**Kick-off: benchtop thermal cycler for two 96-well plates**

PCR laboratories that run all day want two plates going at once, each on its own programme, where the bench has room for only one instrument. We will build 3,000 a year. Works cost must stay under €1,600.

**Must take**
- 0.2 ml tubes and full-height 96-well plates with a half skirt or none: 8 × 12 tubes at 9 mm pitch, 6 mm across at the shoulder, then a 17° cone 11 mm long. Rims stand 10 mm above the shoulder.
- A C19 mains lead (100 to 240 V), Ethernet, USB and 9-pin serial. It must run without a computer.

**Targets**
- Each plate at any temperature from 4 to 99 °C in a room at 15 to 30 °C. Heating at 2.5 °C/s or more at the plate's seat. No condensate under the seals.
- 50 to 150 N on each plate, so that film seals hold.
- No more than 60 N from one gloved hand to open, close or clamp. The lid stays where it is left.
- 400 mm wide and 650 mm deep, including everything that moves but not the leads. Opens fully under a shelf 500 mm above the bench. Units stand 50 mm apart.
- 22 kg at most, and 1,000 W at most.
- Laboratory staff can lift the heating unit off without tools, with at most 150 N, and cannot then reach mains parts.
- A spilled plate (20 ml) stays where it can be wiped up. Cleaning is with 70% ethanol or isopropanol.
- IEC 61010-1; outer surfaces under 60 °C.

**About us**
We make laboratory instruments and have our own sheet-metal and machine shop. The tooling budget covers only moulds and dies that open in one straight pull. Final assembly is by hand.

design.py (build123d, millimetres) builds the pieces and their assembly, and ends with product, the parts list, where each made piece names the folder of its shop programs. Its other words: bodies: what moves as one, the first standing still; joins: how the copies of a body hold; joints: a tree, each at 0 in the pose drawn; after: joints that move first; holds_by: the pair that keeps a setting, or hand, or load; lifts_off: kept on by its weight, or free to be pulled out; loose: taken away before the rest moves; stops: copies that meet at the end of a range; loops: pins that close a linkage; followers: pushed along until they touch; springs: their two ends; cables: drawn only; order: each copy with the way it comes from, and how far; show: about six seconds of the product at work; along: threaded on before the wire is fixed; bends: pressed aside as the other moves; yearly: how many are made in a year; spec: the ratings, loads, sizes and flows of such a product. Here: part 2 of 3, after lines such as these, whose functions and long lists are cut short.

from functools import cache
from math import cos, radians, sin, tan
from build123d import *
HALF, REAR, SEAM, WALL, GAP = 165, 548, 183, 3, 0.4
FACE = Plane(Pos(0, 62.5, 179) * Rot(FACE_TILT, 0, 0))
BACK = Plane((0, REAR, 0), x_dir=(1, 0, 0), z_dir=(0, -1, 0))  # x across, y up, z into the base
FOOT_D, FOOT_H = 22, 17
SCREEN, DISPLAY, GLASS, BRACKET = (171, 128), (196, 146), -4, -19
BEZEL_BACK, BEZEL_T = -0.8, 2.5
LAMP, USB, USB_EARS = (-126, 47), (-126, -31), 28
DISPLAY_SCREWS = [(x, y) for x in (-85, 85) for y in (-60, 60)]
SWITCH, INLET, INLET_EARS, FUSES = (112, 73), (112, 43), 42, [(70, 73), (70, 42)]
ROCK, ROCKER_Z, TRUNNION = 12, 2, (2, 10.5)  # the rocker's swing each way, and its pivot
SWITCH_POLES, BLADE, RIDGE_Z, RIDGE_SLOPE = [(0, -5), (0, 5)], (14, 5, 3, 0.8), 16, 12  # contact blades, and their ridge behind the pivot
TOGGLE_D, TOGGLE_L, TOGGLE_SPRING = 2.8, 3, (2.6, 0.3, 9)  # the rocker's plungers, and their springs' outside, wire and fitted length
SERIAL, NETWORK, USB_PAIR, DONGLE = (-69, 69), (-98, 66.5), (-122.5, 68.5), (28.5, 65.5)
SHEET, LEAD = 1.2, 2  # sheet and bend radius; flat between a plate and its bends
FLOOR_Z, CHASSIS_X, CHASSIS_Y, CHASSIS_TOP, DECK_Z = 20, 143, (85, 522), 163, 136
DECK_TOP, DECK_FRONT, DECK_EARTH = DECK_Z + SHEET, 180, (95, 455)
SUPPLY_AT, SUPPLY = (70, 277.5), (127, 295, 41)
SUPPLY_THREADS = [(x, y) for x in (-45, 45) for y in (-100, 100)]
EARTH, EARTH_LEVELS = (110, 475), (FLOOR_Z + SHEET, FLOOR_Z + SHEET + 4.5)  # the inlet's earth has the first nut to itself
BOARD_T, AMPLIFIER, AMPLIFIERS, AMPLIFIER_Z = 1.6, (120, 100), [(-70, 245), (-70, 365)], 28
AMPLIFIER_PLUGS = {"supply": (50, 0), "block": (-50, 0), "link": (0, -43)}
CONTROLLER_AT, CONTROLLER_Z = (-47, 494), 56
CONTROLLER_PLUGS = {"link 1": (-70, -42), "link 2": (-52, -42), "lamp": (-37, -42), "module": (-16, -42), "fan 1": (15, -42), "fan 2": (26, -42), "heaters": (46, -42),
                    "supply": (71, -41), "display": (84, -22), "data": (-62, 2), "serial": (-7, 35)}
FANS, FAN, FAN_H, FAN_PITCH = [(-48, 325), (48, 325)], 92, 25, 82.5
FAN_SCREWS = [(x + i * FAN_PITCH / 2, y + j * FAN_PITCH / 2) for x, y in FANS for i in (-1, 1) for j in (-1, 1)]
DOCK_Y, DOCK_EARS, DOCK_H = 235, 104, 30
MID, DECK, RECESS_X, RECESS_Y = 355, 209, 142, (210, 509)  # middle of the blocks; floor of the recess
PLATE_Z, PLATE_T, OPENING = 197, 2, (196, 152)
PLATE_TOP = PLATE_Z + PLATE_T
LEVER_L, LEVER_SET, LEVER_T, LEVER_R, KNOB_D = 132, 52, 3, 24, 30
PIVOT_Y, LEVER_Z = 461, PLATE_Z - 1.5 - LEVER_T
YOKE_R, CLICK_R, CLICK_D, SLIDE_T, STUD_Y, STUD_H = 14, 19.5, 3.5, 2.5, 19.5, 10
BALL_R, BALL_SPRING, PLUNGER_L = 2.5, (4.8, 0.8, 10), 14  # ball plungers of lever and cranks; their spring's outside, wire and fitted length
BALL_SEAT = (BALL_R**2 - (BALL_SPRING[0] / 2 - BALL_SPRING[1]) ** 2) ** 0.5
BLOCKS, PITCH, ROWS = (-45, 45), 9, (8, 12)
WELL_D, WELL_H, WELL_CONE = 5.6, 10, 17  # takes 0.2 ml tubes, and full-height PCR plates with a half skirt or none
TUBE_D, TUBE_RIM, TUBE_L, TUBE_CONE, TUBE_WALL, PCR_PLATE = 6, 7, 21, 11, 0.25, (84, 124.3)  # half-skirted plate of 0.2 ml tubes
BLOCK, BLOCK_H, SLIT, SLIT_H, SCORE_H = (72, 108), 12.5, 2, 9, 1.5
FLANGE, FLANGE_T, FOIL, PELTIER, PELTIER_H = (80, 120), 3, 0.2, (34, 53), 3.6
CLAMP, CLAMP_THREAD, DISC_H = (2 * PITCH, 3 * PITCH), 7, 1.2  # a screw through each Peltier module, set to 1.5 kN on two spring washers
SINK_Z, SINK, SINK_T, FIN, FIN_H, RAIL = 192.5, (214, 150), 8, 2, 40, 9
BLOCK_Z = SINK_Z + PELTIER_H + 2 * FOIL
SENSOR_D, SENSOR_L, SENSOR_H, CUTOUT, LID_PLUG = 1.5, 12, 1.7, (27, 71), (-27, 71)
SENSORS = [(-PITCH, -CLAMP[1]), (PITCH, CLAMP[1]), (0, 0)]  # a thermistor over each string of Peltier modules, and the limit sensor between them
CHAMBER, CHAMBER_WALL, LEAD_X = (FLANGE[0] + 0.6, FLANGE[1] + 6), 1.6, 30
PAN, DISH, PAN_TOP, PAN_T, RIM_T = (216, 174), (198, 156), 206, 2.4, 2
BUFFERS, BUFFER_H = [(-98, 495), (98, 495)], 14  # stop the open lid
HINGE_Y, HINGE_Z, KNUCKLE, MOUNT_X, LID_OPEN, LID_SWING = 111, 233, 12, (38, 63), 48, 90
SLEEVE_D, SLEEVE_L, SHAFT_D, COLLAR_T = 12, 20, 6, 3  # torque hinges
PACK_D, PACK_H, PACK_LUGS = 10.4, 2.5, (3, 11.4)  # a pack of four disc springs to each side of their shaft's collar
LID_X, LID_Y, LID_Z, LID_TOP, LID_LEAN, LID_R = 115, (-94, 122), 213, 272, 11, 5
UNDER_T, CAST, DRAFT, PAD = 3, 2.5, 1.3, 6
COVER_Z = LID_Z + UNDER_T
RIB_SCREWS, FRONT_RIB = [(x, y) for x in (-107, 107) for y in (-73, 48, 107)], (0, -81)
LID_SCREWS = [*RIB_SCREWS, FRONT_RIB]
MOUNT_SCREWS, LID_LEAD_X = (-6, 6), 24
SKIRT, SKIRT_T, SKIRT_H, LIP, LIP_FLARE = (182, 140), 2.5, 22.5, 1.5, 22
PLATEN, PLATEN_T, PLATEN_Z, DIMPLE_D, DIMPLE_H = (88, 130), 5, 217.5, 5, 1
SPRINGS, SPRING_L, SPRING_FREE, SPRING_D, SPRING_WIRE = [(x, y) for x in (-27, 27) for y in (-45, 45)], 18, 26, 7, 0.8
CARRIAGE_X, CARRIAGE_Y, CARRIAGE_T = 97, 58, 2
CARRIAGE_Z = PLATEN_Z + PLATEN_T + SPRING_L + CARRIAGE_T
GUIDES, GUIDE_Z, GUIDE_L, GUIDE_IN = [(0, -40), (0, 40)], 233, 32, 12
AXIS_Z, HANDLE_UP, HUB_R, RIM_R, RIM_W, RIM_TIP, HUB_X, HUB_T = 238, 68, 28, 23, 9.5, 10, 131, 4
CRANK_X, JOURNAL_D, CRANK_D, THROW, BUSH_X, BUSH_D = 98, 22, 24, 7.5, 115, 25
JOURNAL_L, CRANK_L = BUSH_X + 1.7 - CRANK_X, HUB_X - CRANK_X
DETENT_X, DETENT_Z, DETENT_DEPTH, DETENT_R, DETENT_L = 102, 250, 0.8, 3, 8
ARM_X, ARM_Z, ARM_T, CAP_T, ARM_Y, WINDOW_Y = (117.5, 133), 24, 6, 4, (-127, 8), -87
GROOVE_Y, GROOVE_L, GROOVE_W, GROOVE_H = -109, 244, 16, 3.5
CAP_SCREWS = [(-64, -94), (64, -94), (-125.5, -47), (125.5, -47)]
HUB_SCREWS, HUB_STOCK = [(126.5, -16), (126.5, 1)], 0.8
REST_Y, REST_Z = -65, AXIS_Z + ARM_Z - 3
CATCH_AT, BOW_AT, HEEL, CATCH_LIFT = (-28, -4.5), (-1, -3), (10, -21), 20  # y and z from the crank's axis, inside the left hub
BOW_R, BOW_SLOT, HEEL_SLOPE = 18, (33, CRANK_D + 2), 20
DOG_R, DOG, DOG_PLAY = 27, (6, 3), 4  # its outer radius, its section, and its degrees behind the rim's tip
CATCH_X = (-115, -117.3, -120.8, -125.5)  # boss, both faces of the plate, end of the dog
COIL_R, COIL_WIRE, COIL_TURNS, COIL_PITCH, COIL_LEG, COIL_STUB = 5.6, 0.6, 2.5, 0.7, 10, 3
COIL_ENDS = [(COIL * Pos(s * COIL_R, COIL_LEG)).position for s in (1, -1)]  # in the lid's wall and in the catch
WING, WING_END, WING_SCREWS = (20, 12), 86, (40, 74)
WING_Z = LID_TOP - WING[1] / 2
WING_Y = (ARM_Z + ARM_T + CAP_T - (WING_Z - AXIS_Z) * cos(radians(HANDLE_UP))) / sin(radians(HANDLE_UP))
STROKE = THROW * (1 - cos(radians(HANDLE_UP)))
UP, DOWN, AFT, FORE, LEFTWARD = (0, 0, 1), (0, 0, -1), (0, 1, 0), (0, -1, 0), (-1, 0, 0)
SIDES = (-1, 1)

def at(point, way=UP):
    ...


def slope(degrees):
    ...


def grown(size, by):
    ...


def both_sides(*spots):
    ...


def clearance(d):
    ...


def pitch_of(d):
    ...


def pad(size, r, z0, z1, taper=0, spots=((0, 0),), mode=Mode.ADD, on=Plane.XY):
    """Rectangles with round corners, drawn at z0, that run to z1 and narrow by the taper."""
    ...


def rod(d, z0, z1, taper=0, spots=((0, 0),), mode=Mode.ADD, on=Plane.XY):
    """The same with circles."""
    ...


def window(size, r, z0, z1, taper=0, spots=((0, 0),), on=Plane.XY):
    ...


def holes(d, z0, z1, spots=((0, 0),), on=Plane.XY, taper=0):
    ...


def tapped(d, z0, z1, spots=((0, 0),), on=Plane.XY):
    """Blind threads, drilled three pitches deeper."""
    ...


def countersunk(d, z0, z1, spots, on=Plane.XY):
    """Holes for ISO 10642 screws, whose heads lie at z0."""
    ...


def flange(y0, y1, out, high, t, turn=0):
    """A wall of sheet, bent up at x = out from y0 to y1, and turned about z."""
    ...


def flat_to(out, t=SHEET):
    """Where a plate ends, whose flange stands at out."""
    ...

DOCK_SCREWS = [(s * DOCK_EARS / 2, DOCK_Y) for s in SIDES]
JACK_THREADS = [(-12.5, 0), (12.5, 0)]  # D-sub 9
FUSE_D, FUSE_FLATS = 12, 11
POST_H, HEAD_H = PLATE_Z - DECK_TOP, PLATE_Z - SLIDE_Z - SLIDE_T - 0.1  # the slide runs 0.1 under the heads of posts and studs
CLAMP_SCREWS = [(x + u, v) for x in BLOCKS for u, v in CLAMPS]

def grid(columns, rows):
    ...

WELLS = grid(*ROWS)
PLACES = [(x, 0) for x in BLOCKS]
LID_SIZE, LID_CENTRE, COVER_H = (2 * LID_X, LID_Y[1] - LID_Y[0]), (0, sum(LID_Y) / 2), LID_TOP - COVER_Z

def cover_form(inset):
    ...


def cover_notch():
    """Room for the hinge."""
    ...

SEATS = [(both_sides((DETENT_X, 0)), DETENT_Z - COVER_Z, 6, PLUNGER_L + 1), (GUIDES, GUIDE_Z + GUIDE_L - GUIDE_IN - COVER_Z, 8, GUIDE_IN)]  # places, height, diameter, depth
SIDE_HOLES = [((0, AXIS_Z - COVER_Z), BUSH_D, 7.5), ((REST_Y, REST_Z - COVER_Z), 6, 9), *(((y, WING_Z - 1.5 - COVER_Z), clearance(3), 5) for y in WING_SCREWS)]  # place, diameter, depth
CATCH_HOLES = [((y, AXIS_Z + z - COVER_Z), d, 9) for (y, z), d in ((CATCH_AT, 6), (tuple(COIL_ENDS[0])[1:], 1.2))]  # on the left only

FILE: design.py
def cover_casting():
    roof = COVER_H - 1
    with BuildPart() as p:
        pad((16, 5.4), 2.6, 0, roof, -DRAFT, [(x * (107 + 5) / 107, y) for x, y in RIB_SCREWS])  # screw ribs
        pad((5.4, 18), 2.6, 0, roof, -DRAFT, [(0, FRONT_RIB[1] - 6)])
        pad((12, 11), 2, AXIS_Z + CATCH_AT[1] - COVER_Z - 6, roof, -DRAFT, [(PAD - LID_X - 5, CATCH_AT[0])])  # for the catch's pin
        pad((12, BUSH_D + 9), 2, AXIS_Z - COVER_Z - 17, roof, -DRAFT, both_sides((LID_X - PAD + 6, 0)))  # pads
        pad((12, 11), 2, REST_Z - COVER_Z - 6, roof, -DRAFT, both_sides((LID_X - PAD + 5, REST_Y)))
        for spots, z, d, deep in SEATS:  # bosses for the ball plungers and guide pins
            rod(d * 1.5 + 1, z, roof, -2, spots)
        pad((12, 10), 0, DETENT_Z - COVER_Z, roof, -2, both_sides((DETENT_X + 6, 0)))  # ties the plunger's boss to the wall
        add(cover_form(1), mode=Mode.INTERSECT)
        add(cover_form(0) - cover_form(CAST))
        add(cover_notch(), mode=Mode.SUBTRACT)
        for spots, z, d, deep in SEATS:
            holes(d - 0.6, z, COVER_H - CAST, spots, taper=2)
    return p.part


def make_lid_cover():
    with BuildPart() as p:
        add(cover_casting())
        for spots, z, d, deep in SEATS:
            holes(d, z, z + deep, spots)
        tapped(3, 0, 8, LID_SCREWS)
        for s in SIDES:
            for spot, d, deep in SIDE_HOLES + CATCH_HOLES * (s < 0):
                holes(d, s * (LID_X - deep), s * LID_X, [spot], Plane.YZ)
    return p.part


def make_wing():
    """Carries the handle's line on to the rear; its slanted end stops the raised handle."""
    nose = WING[1] / 2 / slope(HANDLE_UP)
    with BuildPart() as p:
        with BuildSketch(Plane.YZ):
            Polygon((WING_Y + nose, -WING[1] / 2), (WING_END, -WING[1] / 2), (WING_END, WING[1] / 2), (WING_Y - nose, WING[1] / 2), align=None)
        extrude(amount=WING[0] / 2, both=True)
        for s in SIDES:
            tapped(3, s * WING[0] / 2, s * (WING[0] / 2 - 7), [(y, -1.5) for y in WING_SCREWS], Plane.YZ)
    return p.part


def make_skirt():
    """Its wall lands on the pan; the thin lip round it is longer, and stays down when the springs lift the lid into the hooks."""
    groove = LID_Z - PAN_TOP
    with BuildPart() as p:
        pad(grown(SKIRT, 4.5), 8.5, groove - 2, groove)
        pad(grown(SKIRT, 4.5), 8.5, groove - 2, -LIP, -LIP_FLARE)
        window(grown(SKIRT, 3.5), 7.5, groove - 2, -LIP, -LIP_FLARE)
        pad(grown(SKIRT, SKIRT_T), 6.5, 0, SKIRT_H)
        pad(grown(SKIRT, SKIRT_T + 0.8), 7.3, groove + UNDER_T, groove + UNDER_T + 2.5, 25)  # bead that snaps over the plate
        window(SKIRT, 4, 0, SKIRT_H)
    return p.part


def make_platen():
    with BuildPart() as p:
        pad(PLATEN, 5, 0, PLATEN_T)
        holes(DIMPLE_D, 0, DIMPLE_H, WELLS)
        holes(3, 0, PLATEN_T, SPRINGS)
    return p.part


SPRING_PLACES = [(x + u, v) for x in BLOCKS for u, v in SPRINGS]


def make_carriage():  # built upside down
    t, pin = CARRIAGE_T, CARRIAGE_Z - AXIS_Z + THROW
    with BuildPart() as p:
        pad((2 * flat_to(CARRIAGE_X, t), 2 * flat_to(CARRIAGE_Y, t)), 0, 0, t)
        for turn in (0, 180):
            flange(-20, 20, CARRIAGE_X, pin + 7, t, turn)
            flange(-flat_to(CARRIAGE_X, t), flat_to(CARRIAGE_X, t), CARRIAGE_Y, 13, t, turn + 90)
        with BuildSketch(Plane.YZ):
            with Locations((-THROW / 2, pin)):
                SlotCenterToCenter(THROW + 2, 4.2)
        extrude(amount=CARRIAGE_X, both=True, mode=Mode.SUBTRACT)
        holes(4.5, 0, t, SPRING_PLACES)
        holes(10, 0, t, GUIDES)
        holes(14, 0, t, PLACES)
    return p.part


def make_platen_spring():
    with BuildPart() as p:
        rod(SPRING_D, 0, SPRING_L)
        holes(SPRING_D - 2 * SPRING_WIRE, 0, SPRING_L)
    return p.part


DETENTS = [180 + k * HANDLE_UP for k in (-1, 0, 1)]
DETENT_AT = JOURNAL_D / 2 - DETENT_DEPTH + DETENT_R


def make_crank():
    with BuildPart() as p:
        rod(JOURNAL_D, 0, JOURNAL_L)
        chamfer(p.faces().sort_by(Axis.Z)[0].edges(), 0.5)
        rod(CRANK_D, JOURNAL_L, CRANK_L)
        holes(4, 0, CRANK_L, [(THROW, 0)])
        tapped(5, CRANK_L, CRANK_L - 11)
        holes(2 * DETENT_R, 0, DETENT_L, [(DETENT_AT * cos(radians(a)), DETENT_AT * sin(radians(a))) for a in DETENTS])
    return p.part


def hub_casting():
    """A disc with a rim that runs under the latch's hook, and a foot for the handle. The rim's tip is a ramp that draws the lid down."""
    tip = lambda r, a=RIM_TIP: (r * sin(radians(a)), -r * cos(radians(a)))
    with BuildPart() as p:
        with BuildSketch(Plane.YZ.offset(HUB_T)) as outline:
            with BuildLine():
                CenterArc((0, 0), HUB_R, 0, 360)
                Line((-38, ARM_Z + 3), (ARM_Y[1], ARM_Z + 3))
            make_hull()
            split(bisect_by=Plane((0, ARM_Z + HUB_STOCK, 0), z_dir=AFT), keep=Keep.BOTTOM)
        extrude(amount=-HUB_T - RIM_W, taper=1.5)
        with BuildSketch(Plane.YZ) as room:
            Circle(RIM_R)
            Polygon((0, 0), tip(RIM_R, -RIM_TIP), tip(RIM_R + 2), tip(60), (60, 0), (60, 60), (ARM_Y[1], 60), (ARM_Y[1], 0), align=None)
            with Locations((ARM_Y[1], ARM_Z - 7)):
                Rectangle(60, 60, align=(Align.MAX, Align.MIN), mode=Mode.SUBTRACT)
        extrude(amount=-RIM_W, taper=-3, mode=Mode.SUBTRACT)
        holes(6, 0, -RIM_W, [(-26.5, 16)], Plane.YZ, -3)
    return p.part


@cache
def make_right_hub():
    with BuildPart() as p:
        add(hub_casting())
        split(bisect_by=Plane.XY.offset(ARM_Z), keep=Keep.BOTTOM)
        countersunk(5, HUB_T, 0, [(0, 0)], Plane.YZ)
        holes(4, 0, HUB_T, [(0, -THROW)], Plane.YZ)
        holes(4, ARM_Z, ARM_Z - 12, [(x - HUB_X, y) for x, y in HUB_SCREWS])
    return p.part


def make_left_hub():
    return mirror(make_right_hub(), Plane.YZ)


def catch_casting():
    """Its dog stands before the tip of the hub's rim and keeps the handle up, until the heel lands on the latch's rear edge. The bow rests on the crank."""
    root, inner, outer, end = CATCH_X
    back = BOW_AT[0] + BOW_R
    with BuildSketch() as dog:
        with Locations(Rot(0, 0, RIM_TIP - 90 - HANDLE_UP + DOG_PLAY) * Pos(DOG_R, 0)):
            Rectangle(*DOG, align=(Align.MAX, Align.MIN))
    with BuildSketch() as plate:
        make_hull([Pos(CATCH_AT) * Edge.make_circle(4), Pos(BOW_AT) * Edge.make_circle(BOW_R, end_angle=180)])
        Polygon(HEEL, (back, HEEL[1] - (back - HEEL[0]) * slope(HEEL_SLOPE)), (back, BOW_AT[1]), (HEEL[0], BOW_AT[1]), align=None)
        with Locations((0, (CRANK_D - BOW_SLOT[0]) / 2)):
            SlotOverall(*BOW_SLOT, rotation=90, mode=Mode.SUBTRACT)
        make_hull([*dog.edges(), Pos(CATCH_AT) * Edge.make_circle(3.5)])
        fillet(plate.vertices().sort_by_distance((CATCH_AT[0] + 7, CATCH_AT[1] - 3))[0], 2)
    with BuildPart() as p:
        rod(10, root, outer, spots=[CATCH_AT], on=Plane.YZ)
        extrude(Plane.YZ.offset(inner) * plate.sketch, inner - outer, dir=LEFTWARD)
        extrude(Plane.YZ.offset(outer) * dog.sketch, outer - end, dir=LEFTWARD)
    return p.part


CATCH_BORES = [(CATCH_AT, 6.1), (tuple(COIL_ENDS[1])[1:], 1.2)]


def make_catch():
    with BuildPart() as p:
        add(catch_casting())
        for spot, d in CATCH_BORES:
            holes(d, CATCH_X[0], CATCH_X[2], [spot], Plane.YZ)
    return p.part


COIL_H = COIL_TURNS * COIL_PITCH


def make_catch_spring():
    with BuildPart() as p:
        rod(2 * COIL_R + COIL_WIRE, -COIL_WIRE / 2, COIL_H + COIL_WIRE / 2)
        holes(2 * COIL_R - COIL_WIRE, -COIL_WIRE / 2, COIL_H + COIL_WIRE / 2)
        for x, z, stub in ((COIL_R, 0.02, -COIL_STUB), (-COIL_R, COIL_H - 0.02, COIL_STUB)):
            with BuildLine() as leg:
                FilletPolyline((x, 0, z), (x, COIL_LEG, z), (x, COIL_LEG, z + stub), radius=COIL_WIRE)
            with BuildSketch(Plane((x, 0, z), z_dir=AFT)):
                Circle(COIL_WIRE / 2 - 0.01)
            sweep(path=leg.line)
    return p.part


def handle_outline():
    with BuildSketch() as s:
        with Locations((0, ARM_Y[1])):
            Rectangle(2 * ARM_X[1], ARM_Y[1] - ARM_Y[0], align=(Align.CENTER, Align.MAX))
            Rectangle(2 * ARM_X[0], ARM_Y[1] - WINDOW_Y, align=(Align.CENTER, Align.MAX), mode=Mode.SUBTRACT)
        fillet(s.vertices().group_by(Axis.Y)[0], 12)
        fillet(s.vertices().filter_by_position(Axis.Y, WINDOW_Y - 1, WINDOW_Y + 1), 8)
    return s.sketch


def handle_casting():
    with BuildPart() as p:
        extrude(Pos(0, 0, ARM_T) * handle_outline(), -ARM_T, taper=2)
        r = (GROOVE_W**2 / 4 + GROOVE_H**2) / (2 * GROOVE_H)
        with BuildSketch(Plane.XY.offset(GROOVE_H - r)):
            with Locations((0, GROOVE_Y)):
                SlotCenterToCenter(GROOVE_L - GROOVE_W, 2 * r)
                Rectangle(2 * GROOVE_L, 2 * r, align=(Align.CENTER, Align.MIN), mode=Mode.INTERSECT)
        revolve(axis=Axis((0, GROOVE_Y, GROOVE_H - r), (1, 0, 0)), revolution_arc=180, mode=Mode.SUBTRACT)
    return p.part


def make_handle():
    with BuildPart() as p:
        add(handle_casting())
        countersunk(3, 0, ARM_T, CAP_SCREWS)
        countersunk(4, ARM_T, 0, both_sides(*HUB_SCREWS))
    return p.part


def make_handle_cap():
    with BuildPart() as p:
        extrude(handle_outline(), CAP_T)
        holes(3, 0, CAP_T, CAP_SCREWS)
    return p.part


# ---------------------------------------------------------------- bought parts

def stack(*steps, bore=0):
    """A round part from steps of (diameter, z0, z1)."""
    with BuildPart() as p:
        for step in steps:
            rod(*step)
        if bore:
            holes(bore, -100, 100)
    return p.part


def screw(d, length, head=2, high=0.78):
    """Pan head with a cross recess."""
    with BuildPart() as p:
        rod(head * d, 0, high * d)
        fillet(p.faces().sort_by(Axis.Z)[-1].edges(), 0.45 * d)
        rod(d, 0, -length)
        for size in ((d, d / 5), (d / 5, d)):
            window(size, 0, high * d, 0.4 * d)
    return p.part


def tapping(d, length):
    return screw(d, length, 1.9, 0.83)


def cap_screw(d, length):
    return stack((d, 0, -length), (1.5 * d + 1, 0, d))


def flat_screw(d, length):
    with BuildPart() as p:
        rod(2.24 * d, 0, -0.62 * d, 45)
        rod(d, 0, -length)
        with BuildSketch():
            RegularPolygon(0.31 * d, 6, major_radius=False)
        extrude(amount=-0.4 * d, mode=Mode.SUBTRACT)
    return p.part


def nut(d, across, high):
    with BuildPart() as p:
        with BuildSketch():
            RegularPolygon(across / 2, 6, major_radius=False)
            Circle(d / 2, mode=Mode.SUBTRACT)
        extrude(amount=high)
    return p.part


def block(size, z0, z1, threads=(), d=4, deep=5):
    """A plain unit, with threads in its face at z0."""
    with BuildPart() as p:
        pad(size, 0, z0, z1)
        if threads:
            holes(d, z0, z0 + deep, threads)
    return p.part


def grooved_pin(d, length):
    """The ridges of its far half stand out."""
    return stack((d, 0, length / 2), (d + 0.08, length / 2, length))


def make_foot(high=FOOT_H):
    with BuildPart() as p:
        rod(FOOT_D, high, 0, 4)
        holes(10, 0, high - 5)
        holes(clearance(4), 0, high)
    return p.part


def make_fan():
    with BuildPart() as p:
        pad((FAN, FAN), 5, 0, FAN_H)
        holes(FAN - 4, 0, FAN_H)
        holes(clearance(4), 0, FAN_H, [(x - FANS[0][0], y - FANS[0][1]) for x, y in FAN_SCREWS[:4]])
        rod(36, 2, FAN_H)
        for size in ((FAN - 2, 4), (4, FAN - 2)):
            pad(size, 0, FAN_H - 2, FAN_H)
        with PolarLocations(29, 7):
            with Locations((0, 0, 12)):
                Box(26, 1.2, 20, rotation=(45, 0, 0))
    return p.part


def make_dock(plug):
    """One half of the blind-mate connector, from its flange at z = 0."""
    with BuildPart() as p:  # without its signal poles
        pad((DOCK_EARS + 10, 20), 3, 0, 4)
        holes(clearance(3), 0, 4, [(x, 0) for x, y in DOCK_SCREWS])
        pad((90, 20), 2, 4, POST_H - DOCK_H - 0.5 if plug else DOCK_H)
        if plug:
            pad((82, 12), 2, 4, POST_H - DOCK_H + 10)
            chamfer(p.faces().sort_by(Axis.Z)[-1].edges(), 1.5)
            holes(2.5, POST_H - DOCK_H + 2, POST_H - DOCK_H + 10, grid(8, 1))
        else:
            window((83, 13), 2, DOCK_H - 11, DOCK_H)
            window((83, 13), 2, DOCK_H - 1.5, DOCK_H, -45)
            rod(2.5, DOCK_H - 11, DOCK_H - 4, spots=grid(8, 1))
    return p.part


def make_usb(size, deep, mouths, ears=0):
    """USB-A sockets of 12.5 x 5.1, with their face at z = 0."""
    upright = size[0] < size[1] / 1.5
    with BuildPart() as p:
        pad(size, 0, 0, deep)
        window((5.1, 12.5) if upright else (12.5, 5.1), 0, 0, 9, spots=mouths)
        pad((1.8, 11) if upright else (11, 1.8), 0, 0.6, 9, spots=[(x + 0.9 * upright, y + 0.9 * (not upright)) for x, y in mouths])
        if ears:
            pad((size[0], USB_EARS + 7), 2, ears, ears + 2)
            holes(3.2, ears, ears + 2, [(0, s * USB_EARS / 2) for s in SIDES])
    return p.part


def make_serial_socket():
    """D-sub 9, male, with its flange's face at z = 0."""
    with BuildPart() as p:
        pad((31, 12.5), 1, 0, 4)
        pad((18, 9.5), 2.5, -6, 9)
        window((16.8, 8.3), 2, -6, 0)
        rod(1, -5.5, 0, spots=[((k - 4) * 1.38, 1.42 * (-1) ** k) for k in range(9)])
        holes(3, 0, 4, JACK_THREADS)
    return p.part


def make_jack_screw():
    with BuildPart() as p:
        add(nut(2.8, 4.75, 4.8))
        rod(3, 0, -5)
    return p.part


def make_network_socket():
    """RJ45."""
    with BuildPart() as p:
        pad((16, 17.8), 0, 0.5, 21)
        window((11.9, 7), 0, 0, 15, spots=[(0, -0.5)])
        window((6.1, 2), 0, 0, 15, spots=[(0, -4.6)])
        window((4.1, 4), 0, 0, 15, spots=[(0, -5)])
    return p.part


def make_inlet():
    """IEC 60320 C20."""
    with BuildPart() as p:
        pad((36, 28), 1.5, -0.5, WALL)
        pad((INLET_EARS + 8, 8), 3.9, 1, WALL)
        pad((30.5, 22.5), 1, WALL, 26)
        holes(clearance(3), 0, WALL, [(s * INLET_EARS / 2, 0) for s in SIDES])
        window((28.5, 20.5), 3, -0.5, 20)
        pad((5, 2), 0, 4, 20, spots=[(-6.5, 4), (6.5, 4), (0, -4)])
    return p.part


def make_fuse_holder():
    with BuildPart() as p:
        rod(22, -2, WALL)
        rod(16, -4, -2)
        rod(FUSE_D, WALL, 38)
        window((2, FUSE_D), 0, WALL, 38, spots=both_sides((FUSE_FLATS / 2 + 1, 0)))
        window((1.5, 10), 0, -4, -2.5)
    return p.part


def make_switch():
    with BuildPart() as p:
        pad((32, 26), 1, 0, WALL)
        pad((29.8, 21.8), 0, WALL, 24)
        pad((31, 10), 0, WALL + SHEET, 10, 8)
        window((25, 19), 0, 0, 8)
        window((BLADE[0], 19), 0, 0, ROCKER_Z + RIDGE_Z + BLADE[2])
        holes(TRUNNION[0] + 0.1, -TRUNNION[1], TRUNNION[1], [(0, ROCKER_Z)], Plane.XZ)
    return p.part


TOGGLE_Z = (RIDGE_Z * cos(radians(RIDGE_SLOPE)) - TOGGLE_D / 2) / cos(radians(ROCK + RIDGE_SLOPE))
TOGGLE_SEAT = TOGGLE_Z - TOGGLE_L - TOGGLE_SPRING[2]


def make_rocker():
    with BuildPart() as p:
        with BuildSketch(Plane.XZ):
            Polygon((-11.5, -6), (0, -4), (11.5, -6), (11, 3.7), (-11, 3.7), align=None)
        extrude(amount=9.4, both=True)
        rod(TRUNNION[0], 0.1 - TRUNNION[1], TRUNNION[1] - 0.1, on=Plane.XZ)
        rod(TOGGLE_D + 2, 0, TOGGLE_Z - 1.3, spots=SWITCH_POLES)
        holes(TOGGLE_D + 0.1, TOGGLE_SEAT, TOGGLE_Z, SWITCH_POLES)
    return p.part


def make_rocker_plunger():
    with BuildPart() as p:
        Sphere(TOGGLE_D / 2)
        rod(TOGGLE_D, 0, -TOGGLE_L)
    return p.part


def make_contact_blade():
    long, wide, high, t = BLADE
    end, fall = long / 2, long / 2 * slope(RIDGE_SLOPE)
    with BuildPart() as p:
        with BuildSketch(Plane.XZ):
            Polygon((0, 0), (end, fall), (end, high), (end - t, high), (end - t, t + (end - t) * slope(RIDGE_SLOPE)), (0, t), align=None)
            mirror(about=Plane.YZ)
        extrude(amount=wide / 2, both=True)
    return p.part


def make_lamp():
    with BuildPart() as p:
        pad((8, 8), 1, BEZEL_T, -10)
        pad((10, 10), 1, 0, -1.5)
    return p.part


def make_cutout():
    """A small unit with one ear; the lid's connector has the same outside."""
    with BuildPart() as p:
        pad((14, 8), 0, 0, 4.5, spots=[(11, 0)])
        pad((9, 8), 0, 0, 1)
        holes(clearance(3), 0, 1)
    return p.part


def coil_spring(d, wire, length):
    return stack((d, 0, length), bore=d - 2 * wire)


def make_plunger(ball_z, collar=0):
    """The body of a ball plunger, whose ball lies at ball_z."""
    with BuildPart() as p:  # without the lip that keeps the ball in
        rod(6.08, 0, PLUNGER_L - collar)
        if collar:
            rod(7, -collar, 0)
        holes(2 * BALL_R + 0.1, -collar, ball_z + BALL_SEAT + BALL_SPRING[2])
    return p.part


def make_ball():
    with BuildPart() as p:
        Sphere(BALL_R)
    return p.part


def make_torque_hinge():
    """The sleeve, from its middle. Its ends carry the shaft, and are closed over the squeezed disc springs."""
    room = COLLAR_T / 2 + PACK_H
    with BuildPart() as p:
        rod(SLEEVE_D, -SLEEVE_L / 2, SLEEVE_L / 2)
        holes(SHAFT_D + 0.03, -SLEEVE_L / 2, SLEEVE_L / 2)
        holes(PACK_D + 0.1, -room, room)
        window((PACK_LUGS[0], SLEEVE_D), 0, -room, room)
    return p.part


def make_disc_springs():
    """Their lugs stand in the sleeve's slots, and the shaft's collar rubs on them."""
    with BuildPart() as p:
        rod(PACK_D, -PACK_H / 2, PACK_H / 2)
        pad(PACK_LUGS, 0, -PACK_H / 2, PACK_H / 2)
        holes(SHAFT_D + 0.2, -PACK_H / 2, PACK_H / 2)
    return p.part


def make_pcr_plate():
    """From the tubes' shoulders at z = 0."""
    top = TUBE_L - TUBE_CONE
    with BuildPart() as p:  # without its sealing film
        pad(PCR_PLATE, 3, top - 8, top - 0.5)
        window(grown(PCR_PLATE, -1), 2, top - 8, top - 1.5)
        rod(TUBE_RIM, top - 0.5, top, spots=WELLS)
        for d, tip, mode in ((TUBE_D, -TUBE_CONE, Mode.ADD), (TUBE_D - 2 * TUBE_WALL, TUBE_WALL - TUBE_CONE, Mode.SUBTRACT)):
            rod(d, 0, top, 0, WELLS, mode)
            rod(d, 0, tip, WELL_CONE / 2, WELLS, mode)
    return p.part


# ---------------------------------------------------------------- places

HINGE = (0, MID + HINGE_Y, HINGE_Z)
LID = Pos(HINGE) * Rot(-LID_OPEN, 0, 0) * Pos(0, -HINGE_Y, -HINGE_Z)
RAISED = LID * Pos(0, 0, STROKE)
ON_AXIS = LID * Pos(0, 0, AXIS_Z)
HANDLE = ON_AXIS * Rot(-HANDLE_UP, 0, 0)
BLOCK_PLACES = [Pos(x, MID) for x in BLOCKS]
PELTIERS = [(x, MID + y) for x, y in CLAMP_SCREWS]
WING_LEAN = [LID * Pos(s * (LID_X - (WING_Z - COVER_Z) * slope(DRAFT)), 0, WING_Z) * Rot(0, -s * DRAFT, 0) for s in SIDES]
ROCKER = BACK * Pos(*SWITCH, ROCKER_Z)
ROCKED = ROCKER * Rot(0, ROCK, 0)
PLATEN_TOP = PLATEN_Z + PLATEN_T
TUBE_Z = BLOCK_Z + BLOCK_H + (TUBE_D - WELL_D) / 2 / slope(WELL_CONE / 2)
SLEEVE_X = MOUNT_X[1] - SLEEVE_L / 2
PACKS = [at((s * SLEEVE_X + k * (COLLAR_T + PACK_H) / 2, *HINGE[1:]), (k, 0, 0)) for s in SIDES for k in SIDES]
BALL_Z = AXIS_Z + JOURNAL_D / 2 - DETENT_DEPTH + BALL_R
EARTH_SEATS = [*(at((*EARTH, z)) for z in EARTH_LEVELS), at((*DECK_EARTH, DECK_Z), DOWN)]
CLICK = (-CLICK_R, PIVOT_Y, LEVER_Z + LEVER_T + (BALL_R**2 - (CLICK_D / 2) ** 2) ** 0.5)


def each(part, spots, z, way=UP, on=Pos()):
    return [on * at((x, y, z), way) * part for x, y in spots]


def across(part, x, spots, way, on=Pos()):
    """Copies on both sides, along x; way is 1 outward and -1 inward."""
    return [on * at((s * x, y, z), (s * way, 0, 0)) * part for s in SIDES for y, z in spots]


def many(text):
    """'Foot 2, Deck' stands for Foot-1, Foot-2 and Deck-1."""
    rows = [item.rpartition(" ") if item.rpartition(" ")[2].isdigit() else (item, "", 1) for item in text.split(", ")]
    return [f"{name}-{k + 1}" for name, _, count in rows for k in range(int(count))]

def joined(how, first, second):
    """The copies of the first, shared evenly among those of the second."""
    a, b = many(first), many(second)
    return [[copy, b[k * len(b) // len(a)], how] for k, copy in enumerate(a)]


def put(copies, way=UP, travel=150):
    return {"put": [copies] if "@" in copies else many(copies) if isinstance(copies, str) else copies, "from": way, "travel": travel}


def put_across(name, count, way=1, travel=40):
    """The left copies, then the right ones."""
    copies = many(f"{name} {count}")
    return [put(copies[: count // 2], (-way, 0, 0), travel), put(copies[count // 2 :], (way, 0, 0), travel)]


def group(name, first, *steps):
    return {"group": name, "steps": [{"put": [first]}, *steps]}


def point(place, *xyz):
    return [round(v, 3) for v in (place * Pos(*xyz)).position]


def way(place, *xyz):
    return [round(v, 6) for v in (place * Pos(*xyz)).position - place.position]


def made(material, finish, *names):
    return {name: {"folder": name.lower().replace(" ", "_"), "material": material, "finish": finish} for name in names}


def standard(size, *names):
    return {name: {"bought": size} for name in names}


def unit(name, finish, grams, **more):
    return {"bought": name, "finish": finish, "grams": grams, **more}


def thread(d, start, end, male=False, pitch=None):
    return {"male": male, "d": d, "pitch": pitch or pitch_of(d), "from": start, "to": end}


def sprung(copy, first, second, place, spot, z, length):
    """A coil spring that stands on the first body at z, and bears on the second."""
    return {"copy": copy, "from": [first, point(place, *spot, z)], "to": [second, point(place, *spot, z + length)]}


def act(name, joint, grip, spot, curve, *by):
    return {"act": name, "joint": joint, "from": curve[0][0], "to": curve[-1][0], "grip": grip, "at": spot, "hold": "Chassis-1", "by": by, "curve": curve, "source": "worked"}


# ---------------------------------------------------------------- wiring

def cable(d, colour, body, *points):
    """A lead through the points; a point may name another body."""
    stops = [p if isinstance(p[0], str) else (body, p) for p in points]
    spots = [Vector(*p) for _, p in stops]
    ways = [(b - a).normalized() for a, b in zip(spots[:1] + spots, spots[1:] + spots[-1:])]
    return {"d": d, "finish": f"{colour} plastic", "through": [[on, p, [round(v, 3) for v in w]] for (on, p), w in zip(stops, ways)]}


def header(name, pole=0):
    """The points over a plug of the controller, from its pad upward."""
    x, y = (a + b for a, b in zip(CONTROLLER_AT, CONTROLLER_PLUGS[name]))
    return [(x + pole, y, CONTROLLER_Z + rise) for rise in (BOARD_T, 24)]


def terminal(k, name, pole=0):
    """The same at the mouth of an amplifier's screw terminal."""
    (x, y), (u, v) = AMPLIFIERS[k], AMPLIFIER_PLUGS[name]
    return [(x + u * out, y + v + pole, AMPLIFIER_Z + rise) for out, rise in ((1.15, 7), (1.34, 16), (1.3, 45))]


def outlet(x):
    """The same at the supply's row of terminals."""
    return [(x, SUPPLY_AT[1] + SUPPLY[1] / 2 + out, z) for out, z in ((0, 50), (8, 58))]


def socket_pole(x):
    return [(x, DOCK_Y, DECK_TOP - drop) for drop in (0, 32)]


def plug_pole(pole, x):
    """From the dock plug to the opening over the heat sink, between the module's plate and its housing."""
    return [(pole, DOCK_Y, PLATE_Z), (pole, DOCK_Y + 4, PLATE_TOP + 2), (x, 262, PLATE_TOP + 2), (x, 281, PLATE_TOP + 2)]


def round_the_blocks(pole, x, z):
    return [*plug_pole(pole, x)[:3], *((x, y, z) for y in (281, 312, 402, 422))]


def behind_face(x, y, z):
    return [point(FACE.location, x, y, depth) for depth in (z, -45)]


LEAD_Z, LEAD_YS, SENSOR_Z = SINK_Z + 2.8, (68, 65, CLAMP[1] + PELTIER[1] / 2), BLOCK_Z + SENSOR_H - SENSOR_D / 2
POLES, PLATENS = (("red", -1), ("black", 1)), ("left platen", "right platen")
CABLES = [
    # mains: inlet, fuses, switch, supply; the earth goes to its stud first
    *[lead for colour, s, (x, z) in zip(("brown", "blue"), SIDES, FUSES[::-1]) for lead in (
        cable(2.8, colour, "base", (INLET[0] + 6.5 * s, REAR - 26, INLET[1] + 4), (INLET[0] + 6.5 * s - 5, 508 - 3 * s, INLET[1] + 4), (x + 6, 499, z), (x, REAR - 38, z)),
        cable(2.8, colour, "base", (x + 6, REAR - 32, z), (x + 18, 514, z + 4), (100, 515, SWITCH[1] + 5 * s), (SWITCH[0] - 8, REAR - 24, SWITCH[1] + 5 * s)),
        cable(2.8, colour, "base", (SWITCH[0] + 8, REAR - 24, SWITCH[1] + 5 * s), (122 + 4 * s, 500, SWITCH[1] + 5 * s), *outlet(122 + 5 * s)[::-1]))],
    cable(2.8, "green", "base", (INLET[0], REAR - 26, INLET[1] - 4), (INLET[0], 505, 35), (EARTH[0], EARTH[1] + 14, 25), (EARTH[0], EARTH[1] + 4, EARTH_LEVELS[0] + 0.8)),
    cable(2.8, "green", "base", (EARTH[0], EARTH[1] - 4, EARTH_LEVELS[1] + 0.8), (EARTH[0], EARTH[1] - 14, 30), *outlet(106)[::-1]),
    cable(2.8, "green", "base", (EARTH[0] - 4, EARTH[1], EARTH_LEVELS[1] + 0.8), (EARTH[0] - 15, EARTH[1], 34), (DECK_EARTH[0], DECK_EARTH[1] + 14, 124), (DECK_EARTH[0], DECK_EARTH[1] + 4, DECK_Z - 0.8)),
    # 24 V to the boards, and from the amplifiers to the dock
    *[cable(2.4, colour, "base", *outlet(22 + 4 * s), *((header("supply", 2.5 * s)[0][0], y, CONTROLLER_Z + 6) for y in (441, 448))) for colour, s in POLES],
    *[cable(3.4, colour, "base", *outlet(60 - 18 * k + 4 * s), (4 * s + 36 - 18 * k, 420, 78), *terminal(k, "supply", 4.8 * s)[::-1]) for k in (0, 1) for colour, s in POLES],
    *[cable(3.4, colour, "base", *terminal(k, "block", -4.8 * s), (-80, 260, 90 + 4 * s), *socket_pole(14 * k - 30 + 3 * s)[::-1]) for k in (0, 1) for colour, s in POLES],
    *[cable(4, "grey", "base", *header(f"link {k + 1}"), (-90 + 10 * k, 400, 84), *((x, y + AMPLIFIER_PLUGS["link"][1], AMPLIFIER_Z + rise) for rise in (42, BOARD_T))) for k, (x, y) in enumerate(AMPLIFIERS)],
    *[cable(5, "grey", "base", *header(name), (x, 380, 96), (x, 260, 96), *socket_pole(x)[::-1]) for name, x in (("module", 10), ("heaters", 25))],
    *[cable(1.4, colour, "base", *header(f"fan {k + 1}", 1.25 * s), (x + s, 392, 120), (x + s, y + FAN / 2, DECK_Z - 6)) for k, (x, y) in enumerate(FANS) for colour, s in POLES],
    *[cable(1.4, colour, "base", *header("lamp", 1.25 * s), (-128 + s, 400, 110), (-128 + s, 150, 126), *behind_face(LAMP[0] + 2 * s, LAMP[1], BEZEL_BACK - 10)[::-1]) for colour, s in POLES],
    *[cable(1.6, colour, "base", *header("display", s), (50 + s, 420, 88), (50 + s, 180, 95), *behind_face(40 + 2 * s, 0, BRACKET)[::-1]) for colour, s in POLES],
    cable(6, "grey", "base", *header("data"), (-115, 420, 100), (-105, 190, 105), *behind_face(0, 0, BRACKET)[::-1]),
    cable(3, "grey", "base", *header("serial"), (SERIAL[0], REAR - 26, SERIAL[1] + 5), (SERIAL[0], REAR - WALL - SHEET - 9, SERIAL[1])),
    cable(4, "black", "base", *behind_face(*USB, BEZEL_BACK + BEZEL_T - 18), point(FACE.location, -90, -30, -62), *behind_face(-50, -30, BRACKET)[::-1]),
    # module: the Peltier modules of a block lie in series by pairs
    *[cable(1.6, colour, "module", *plug_pole(x / 4 + 8 * s, x + LEAD_X * s), *((x + LEAD_X * s, MID - y, LEAD_Z) for y in LEAD_YS)) for x in BLOCKS for colour, s in POLES],
    *[cable(1.6, colour, "module", *round_the_blocks(side * 25 + 2 * s, side * 108.3 + 0.8 * s, PLATE_TOP + 1), *[(side * u, 435 + s, PLATE_TOP + 1) for u in (100, 85, 30)[: 2 + (s != side)]],
            (x + LEAD_X * s, 429, PLATE_TOP), *((x + LEAD_X * s, MID + y, LEAD_Z) for y in LEAD_YS)) for side, x in zip(SIDES, BLOCKS) for colour, s in POLES],
    *[cable(1.6, "white", "module", *((x + u, MID + s * (LEAD_YS[-1] + out), LEAD_Z) for u, out in ((-10, 0), (-8, 3), (8, 3), (10, 0)))) for x in BLOCKS for s in SIDES],
    # thin leads of thermistors and limit sensors, pressed into the foam; the limit sensors and the cut-out lie in series in the controller's trip loop
    *[cable(0.6, colour, "module", *plug_pole(x / 4 + u / 3 + s / 2, x + u + s), *((x + u + 0.35 * s, MID - y, SINK_Z + z) for y, z in ((68, 3.5), (65, 1.6), (63, 1.6), (61.8, 4))),
            *((x + u + 0.35 * s, MID + y, SENSOR_Z) for y in (-60, -57, v - SENSOR_L / 2))) for x in BLOCKS for u, v in SENSORS for colour, s in POLES],
    *[cable(1.2, "yellow", "module", *round_the_blocks(31 + s, 111.8 + 0.7 * s, PLATE_TOP + 1), (102, 438 + s, PLATE_TOP + 1), (72, 438 + s, PLATE_TOP + 1), (62, MID + CUTOUT[1] + 2 * s, PLATE_TOP),
            (56, MID + CUTOUT[1] + 3 * s, LEAD_Z), (CUTOUT[0] + 18, MID + CUTOUT[1] + 3 * s, LEAD_Z - 1)) for s in SIDES],
    *[cable(1.4, colour, "module", *round_the_blocks(2 * s - 37, 0.8 * s - 111.7, PLATE_TOP + 2.4 - 1.4 * abs(s)), *((x, 439 - 1.5 * s, PLATE_TOP + 2.4) for x in (-102, -72)),
            *((x, MID + LID_PLUG[1] - 2 * s, z) for x, z in ((-62, PLATE_TOP + 2), (-54, LEAD_Z), (LID_PLUG[0] - 18, LEAD_Z - 0.5)))) for colour, s in (*POLES, ("grey", 0))],
    # lid, from its connector under the pan through the hump between the hinges: two leads for each heater, and its thermistor's pair drawn as one
    *[cable(1.4, colour, "module", *((LID_PLUG[0] - 11 + 3 * side + 2 * s, MID + LID_PLUG[1] + out, SINK_Z + z) for out, z in ((0, 4.5), (4, 9), (14, 9))), (LID_LEAD_X - 8, 448 - 2 * side - s, PLATE_TOP + 3),
            *((LID_LEAD_X + 2 * side, MID + HINGE_Y - 3 + 2 * s, z) for z in (PLATE_TOP + 5, DECK + 6, HINGE_Z + KNUCKLE)),
            ("lid", point(LID, LID_LEAD_X + 4 * side + 2 * s, 85, 260)), ("lid", point(LID, x + 3 * s, 20, 260)), *((name, point(RAISED, x + 3 * s, 0, z)) for z in (CARRIAGE_Z, PLATEN_TOP + 1.5)))
      for side, x, name in zip(SIDES, BLOCKS, PLATENS) for colour, s in (*POLES, ("grey", 0))],
]

LID_UP, LID_DOWN, FACE_UP, FACE_DOWN = way(LID, 0, 0, 1), way(LID, 0, 0, -1), way(FACE.location, 0, 0, 1), way(FACE.location, 0, 0, -1)
HANDLE_TOP, HANDLE_UNDER = way(HANDLE, 0, 0, 1), way(HANDLE, 0, 0, -1)
SHUT, GRIP, PALM = {"lid": -LID_OPEN}, point(HANDLE, 0, GROOVE_Y, ARM_Z + GROOVE_H), point(HANDLE, 0, GROOVE_Y, ARM_Z + ARM_T + CAP_T)
WHITE, SILVER, STEEL = "#ecebe7 plastic", "#c4c7cb paint", "stainless steel"
SHOULDER_SCREWS, PLATEN_SPRINGS = many("Shoulder screw 8"), many("Platen spring 8")
DETENT_PAIRS, CLICK_PAIR = [[f"Plunger ball-{k}", f"Crank-{k}"] for k in (1, 2)], ["Lever ball-1", "Lever-1"]
DETENT_SPRINGS, ROCKER_SPRINGS = many("Plunger spring 2"), many("Rocker spring 2")
DISC_SPRINGS = many("Hinge spring washer 4")
HINGE_PAIRS = [[copy, f"Torque hinge shaft-{k // 2 + 1}"] for k, copy in enumerate(DISC_SPRINGS)]
TOGGLE_PAIRS, PLATEN_PAIRS, BUSH_PAIRS = ([[f"{a}-{k}", f"{b}-{k}"] for k in (1, 2)] for a, b in (("Rocker plunger", "Contact blade"), ("Platen", "PCR plate"), ("Crank", "Crank bush")))
CLAMPING = [*DETENT_PAIRS, *DETENT_SPRINGS, *PLATEN_PAIRS, *PLATEN_SPRINGS, *BUSH_PAIRS, *([pin, "Carriage-1"] for pin in many("Crank pin 2")), ["Left hub-1", "Latch-1"], ["Right hub-1", "Latch-2"]]

product = {
    "name": "Benchtop thermal cycler, dual 96-well",
    "yearly": 3000,
    "pieces": {
        **made("PC-ABS V0", WHITE, "Left side", "Right side", "Bottom cover", "Front frame", "Rear panel", "Module housing"),
        **made("PC-ABS V0", "#1d1a5c plastic", "Trim ring"),
        **made("PC-ABS V0", "#47484a plastic", "Bezel"),
        **made("PC-ABS V0", "black plastic", "Duct"),
        **made("PPS-GF40", WHITE, "Drip pan"),
        **made("galvanised steel DX51D", "zinc steel", "Chassis", "Deck", "Bulkhead", "Display bracket", "Module plate", "Lock slide", "Carriage"),
        **made("stainless steel 303", STEEL, "Guide post", "Pilot pin", "Slide stud", "Knob", "Crank"),
        **made("stainless steel 304", STEEL, "Lever", "Latch", "Catch", "Platen spring", "Catch spring"),
        **made("aluminium 6063-T6", "aluminium", "Heat sink", "Hinge leaf"),
        **made("aluminium 6063-T6", "#ecebe7 paint", "Hinge mount"),
        **made("aluminium 6063-T6", "#8e9296 paint", "Wing"),
        **made("aluminium 6061-T6", "aluminium", "Well block", "Platen", "Handle cap"),
        **made("aluminium 5052-H32", "aluminium", "Under plate"),
        **made("aluminium A380", "#8e9296 paint", "Lid cover"),
        **made("aluminium A380", SILVER, "Handle", "Left hub", "Right hub"),
        **made("silicone", "black rubber", "Skirt", "Block seal"),
        **made("foam", "black rubber", "Screen gasket", "Pan gasket", "Rim gasket"),
        **made("FR4", "green plastic", "Controller board", "Amplifier board"),
        **standard("ISO7045 M3x6", "Amplifier screw", "Controller screw", "Inlet screw", "Display screw", "Cut-out screw", "Connector screw"),
        **standard("ISO7045 M3x8", "Dock socket screw", "Dock plug screw"),
        **standard("ISO7045 M4x6", "Supply screw", "Duct screw", "Frame screw", "Bulkhead screw"),
        **standard("ISO7045 M4x8", "Rear screw", "Sink screw", "Pilot screw", "Stud screw"),
        **standard("ISO7045 M4x10", "Housing screw"),
        **standard("ISO7045 M4x12", "Foot screw", "Mount screw"),
        **standard("ISO7045 M4x20", "Buffer screw"),
        **standard("ISO7045 M4x30", "Fan screw"),
        **standard("ISO7045 M5x10", "Post screw"),
        **standard("ISO4762 M3x8", "Wing screw"),
        **standard("ISO4762 M4x20", "Clamp screw"),
        **standard("ISO4762 M4x5", "Stop screw"),
        **standard("ISO10642 M3x10", "Knob screw", "Lid screw", "Cap screw"),
        **standard("ISO10642 M4x10", "Leaf screw"),
        **standard("ISO10642 M4x12", "Handle screw"),
        **standard("ISO10642 M5x12", "Hub screw"),
        **standard("TAPPING 4.2x13", "Side screw", "Bracket screw", "Deck screw"),
        **standard("TAPPING 3.5x9.5", "Front screw"),
        **standard("TAPPING 3.5x16", "Pan screw"),
        **standard("TAPPING 2.9x9.5", "Socket screw"),
        **standard("ISO7089 M5", "Pivot washer"),
        **standard("STANDOFF M3x8", "Standoff"),
        **standard("STANDOFF M3x36", "Tall standoff"),
        **standard("STUD M4x12", "Earth stud"),
        **standard("ISO4032 M4", "Earth nut"),
        **standard("ISO4035 M12x1", "Fuse nut"),
        **standard("INSERT M4x8", "Housing insert"),
        **standard("ORING 5x1.5", "Seat O-ring"),
        **{name: unit(f"grooved pin ISO8741 {size}", "steel", grams) for name, size, grams in (("Crank pin", "4x12", 1.2), ("Hub pin", "4x12", 1.2), ("Yoke pin", "4x8", 0.8), ("Rest pin", "6x14", 3), ("Catch pin", "6x14", 3), ("Guide pin", "8x32", 12.6))},
        "Wave washer": unit("wave spring washer 6.4 x 12, 1.2 free, 80 N at 0.5", "steel", 0.2),
        **{name: unit("toothed lock washer DIN6798 M4", "steel", 0.2) for name in ("Earth washer", "Frame washer")},
        "Clamp washer": unit("conical spring washer DIN6796 M4", "steel", 0.4),
        "Latch screw": unit("sealing pan head screw M4x12 with an O-ring under its head", "steel", 2, threads=[thread(4, (0, 0, 0), (0, 0, -12), True)]),
        **{name: unit(f"screw-on rubber foot {FOOT_D} x {high} with steel washer", "black rubber", 6, material="rubber") for name, high in (("Foot", FOOT_H), ("Lid buffer", BUFFER_H))},
        "Grommet": unit("silicone grommet 10 x 14 x 2", "black rubber", 0.8, material="silicone"),
        "Earth ring terminal": unit("ring terminal M4", "brass", 0.3),
        "Power supply": unit("enclosed power supply 100-240 V to 24 V 1000 W with mains filter and fan", "aluminium", 1950, threads=[thread(4, (x, y, 0), (x, y, 6)) for x, y in SUPPLY_THREADS]),
        "Mains inlet": unit("mains inlet IEC 60320 C20 250 V 16 A", "black plastic", 18),
        "Fuse holder": unit("panel fuse holder with fuse T 12.5 A 250 V", "black plastic", 10, threads=[thread(12, (0, 0, WALL), (0, 0, 16), True, 1)]),
        **{name: unit("snap-in two-pole rocker switch 250 V 16 A, 5 N, with compression springs 0.3 x 2.6, free length 13.5, 0.66 N/mm", finish, grams) for name, finish, grams in (
            ("Mains switch", "black plastic", 11), ("Rocker", "black plastic", 3), ("Rocker plunger", "white plastic", 0.03), ("Rocker spring", "steel", 0.05), ("Contact blade", "brass", 0.5))},
        "Serial socket": unit("D-sub 9 panel socket with lead", "steel", 9, threads=[thread(3, (x, y, 0), (x, y, 4)) for x, y in JACK_THREADS]),
        "Jack screw": unit("D-sub jack screw M3 x 5", "steel", 0.8, threads=[thread(3, (0, 0, 0), (0, 0, -5), True)]),
        "Network socket": unit("RJ45 board socket", "steel", 5),
        "Rear USB socket": unit("double USB-A board socket", "steel", 6),
        "Dongle socket": unit("upright USB-A board socket", "steel", 3),
        "Front USB socket": unit("USB-A panel socket with lead", "steel", 10),
        "Status lamp": unit("flanged LED indicator 8 x 8 green 5 V 0.1 W", "#7dff5a plastic", 2),
        "Touch display": unit("8.4 inch touch display with panel computer 24 V 8 W", "#24427f plastic", 650, threads=[thread(3, (x, y, 0), (x, y, 6)) for x, y in DISPLAY_SCREWS]),
        "Fan": unit("fan 92 x 25 24 V 9 W", "black plastic", 130),
        "Dock socket": unit("blind-mate drawer connector, socket on floating bushes, 8 power and 24 signal poles", "black plastic", 55),
        "Dock plug": unit("blind-mate drawer connector, plug, 8 power and 24 signal poles", "black plastic", 55),
        "Pivot screw": unit("precision shoulder screw 6 x 4 M5 with nylon patch", "steel", 4, threads=[thread(5, (0, 0, 0), (0, 0, 6), True)]),
        "Thrust washer": unit("polymer thrust washer 10 x 30 x 1.5", "#e8e4d8 plastic", 1.4),
        "Shoulder screw": unit("precision shoulder screw 4 x 20 M3 with nylon patch", "steel", 3, threads=[thread(3, (0, 0, 0), (0, 0, -4), True)]),
        "Peltier module": unit("sealed Peltier module 34 x 53 x 3.6 with centre hole, 12 V 84 W", "white plastic", 26, material="ceramic"),
        "Graphite foil": unit("punched graphite thermal pad 72 x 108 x 0.2", "dark grey plastic", 3, material="graphite"),
        "Block sensor": unit("NTC thermistor probe 10k to 0.1 K, 1.4 x 12", "steel", 0.1),
        "Limit sensor": unit("PTC limit sensor probe 110 C, 1.4 x 12", "steel", 0.1),
        "Thermal cut-out": unit("bimetal thermal cut-out 85 C", "black plastic", 2),
        "Lid connector": unit("latching wire-to-wire connector, 8 poles, with mounting ear", "white plastic", 2),
        "Lid heater": unit("self-adhesive silicone heater 24 V 45 W with thermistor and thermal fuse 130 C", "#b5482a plastic", 12),
        **{name: unit("knurled torque hinge 12 x 20, 2500 N mm, with two packs of conical spring washers, each 2.65 free, 1870 N at 2.5", "steel", grams)
           for name, grams in (("Torque hinge", 8), ("Torque hinge shaft", 9.6), ("Hinge spring washer", 1.2))},
        "Crank bush": unit("flanged polymer bush 22 x 25 x 8", "#e8e4d8 plastic", 2),
        "Guide bush": unit("slit snap-in polymer bush 8 x 10 x 10", "#e8e4d8 plastic", 0.5),
        **{name: unit(f"knurled press-in ball plunger 6 x {PLUNGER_L}, 20 N, with compression spring 0.8 x 4.8, free length 12.2, 9 N/mm", "steel", grams)
           for name, grams in (("Ball plunger", 1), ("Plunger ball", 0.5), ("Plunger spring", 0.4))},
        **{name: unit(f"flanged press-in ball plunger 6 x {PLUNGER_L}, 25 N, with compression spring 0.8 x 4.8, free length 12.8, 9 N/mm", "steel", grams)
           for name, grams in (("Lever plunger", 1), ("Lever ball", 0.5), ("Lever spring", 0.4))},
        "PCR plate": unit("semi-skirted 96-well PCR plate 0.2 ml", "clear", 18, material="PP medical", prop=True),
    },
    "bodies": {
        "base": ["Chassis-1"],
        "rocker": ["Rocker-1", *ROCKER_SPRINGS],
        "module": many("Module plate, Module housing, Housing insert 4, Housing screw 4, Dock plug, Dock plug screw 2, Pivot screw, Pivot washer, Thrust washer, Wave washer, Stop screw 2, "
                       "Lever plunger, Lever spring, Pilot pin 4, Pilot screw 4, Slide stud 4, Stud screw 4, Heat sink, Sink screw 4, Thermal cut-out, Cut-out screw, Lid connector, Connector screw, "
                       "Graphite foil 4, Peltier module 8, Well block 2, Clamp screw 8, Clamp washer 16, Block sensor 4, Limit sensor 2, Block seal 2, Pan gasket, Rim gasket, "
                       "Drip pan, Pan screw 9, Seat O-ring 8, Latch 2, Latch screw 4, Hinge mount 2, Mount screw 4, Torque hinge 2, Hinge spring washer 4, Lid buffer 2, Buffer screw 2"),
        "lever": many("Lever, Knob, Knob screw, Yoke pin"),
        "slide": ["Lock slide-1"],
        "lever ball": ["Lever ball-1"],
        "lid": many("Lid cover, Under plate, Skirt, Lid screw 7, Hinge leaf 2, Leaf screw 4, Torque hinge shaft 2, Wing 2, Wing screw 4, Rest pin 2, Guide pin 2, Crank bush 2, Ball plunger 2, "
                    "Plunger spring 2, Catch pin, Catch spring"),
        "catch": ["Catch-1"],
        "handle": many("Handle, Handle cap, Cap screw 4, Handle screw 4, Left hub, Right hub, Hub screw 2, Hub pin 2, Crank 2, Crank pin 2"),
        "carriage": many("Carriage, Guide bush 2, Grommet 2, Platen spring 8"),
        **{name: [f"Platen-{k + 1}", f"Lid heater-{k + 1}", *SHOULDER_SCREWS[4 * k : 4 * k + 4]] for k, name in enumerate(PLATENS)},
        **{f"{body} {k}": [f"{name}-{k}"] for body, name in (("ball", "Plunger ball"), ("toggle", "Rocker plunger"), ("plate", "PCR plate")) for k in (1, 2)},
    },
    "joins": [  # screws of lid, handle, lever and posts are also set with threadlocker
        *joined("press", "Standoff 8, Tall standoff 6, Earth stud", "Chassis"),  # self-clinching: the sheet flows under their toothed heads, which are left off
        ["Earth stud-2", "Deck-1", "press"],
        *joined("solder", "Network socket, Rear USB socket, Dongle socket", "Controller board"),
        *joined("snap", "Mains switch", "Chassis"),
        *joined("glue", "Status lamp", "Bezel"),
        *joined("glue", "Screen gasket", "Bezel"),
        *joined("press", "Housing insert 4", "Module housing"),  # knurled, and melted in hot
        *joined("press", "Lever plunger", "Module plate"),
        *joined("press", "Yoke pin", "Lever"),
        *joined("glue", "Block sensor 4", "Well block 2"),
        *joined("glue", "Limit sensor 2", "Well block 2"),
        *joined("glue", "Block seal 2", "Well block 2"),  # silicone along the ribs and all round inside the wall, so that no spill gets into the slits
        *joined("press", "Torque hinge 2", "Hinge mount 2"),  # sleeve and shaft are knurled, and drawn smooth
        *joined("press", "Torque hinge shaft 2", "Hinge leaf 2"),
        *joined("snap", "Skirt", "Under plate"),
        *joined("press", "Rest pin 2, Catch pin, Guide pin 2, Crank bush 2, Ball plunger 2", "Lid cover"),  # ridges and knurls are drawn as a larger diameter, the oversize bushes as fitted
        *joined("snap", "Guide bush 2, Grommet 2", "Carriage"),
        *joined("glue", "Lid heater 2", "Platen 2"),
        *joined("press", "Crank pin 2", "Crank 2"),
        *joined("press", "Hub pin 2", "Crank 2"),
    ],
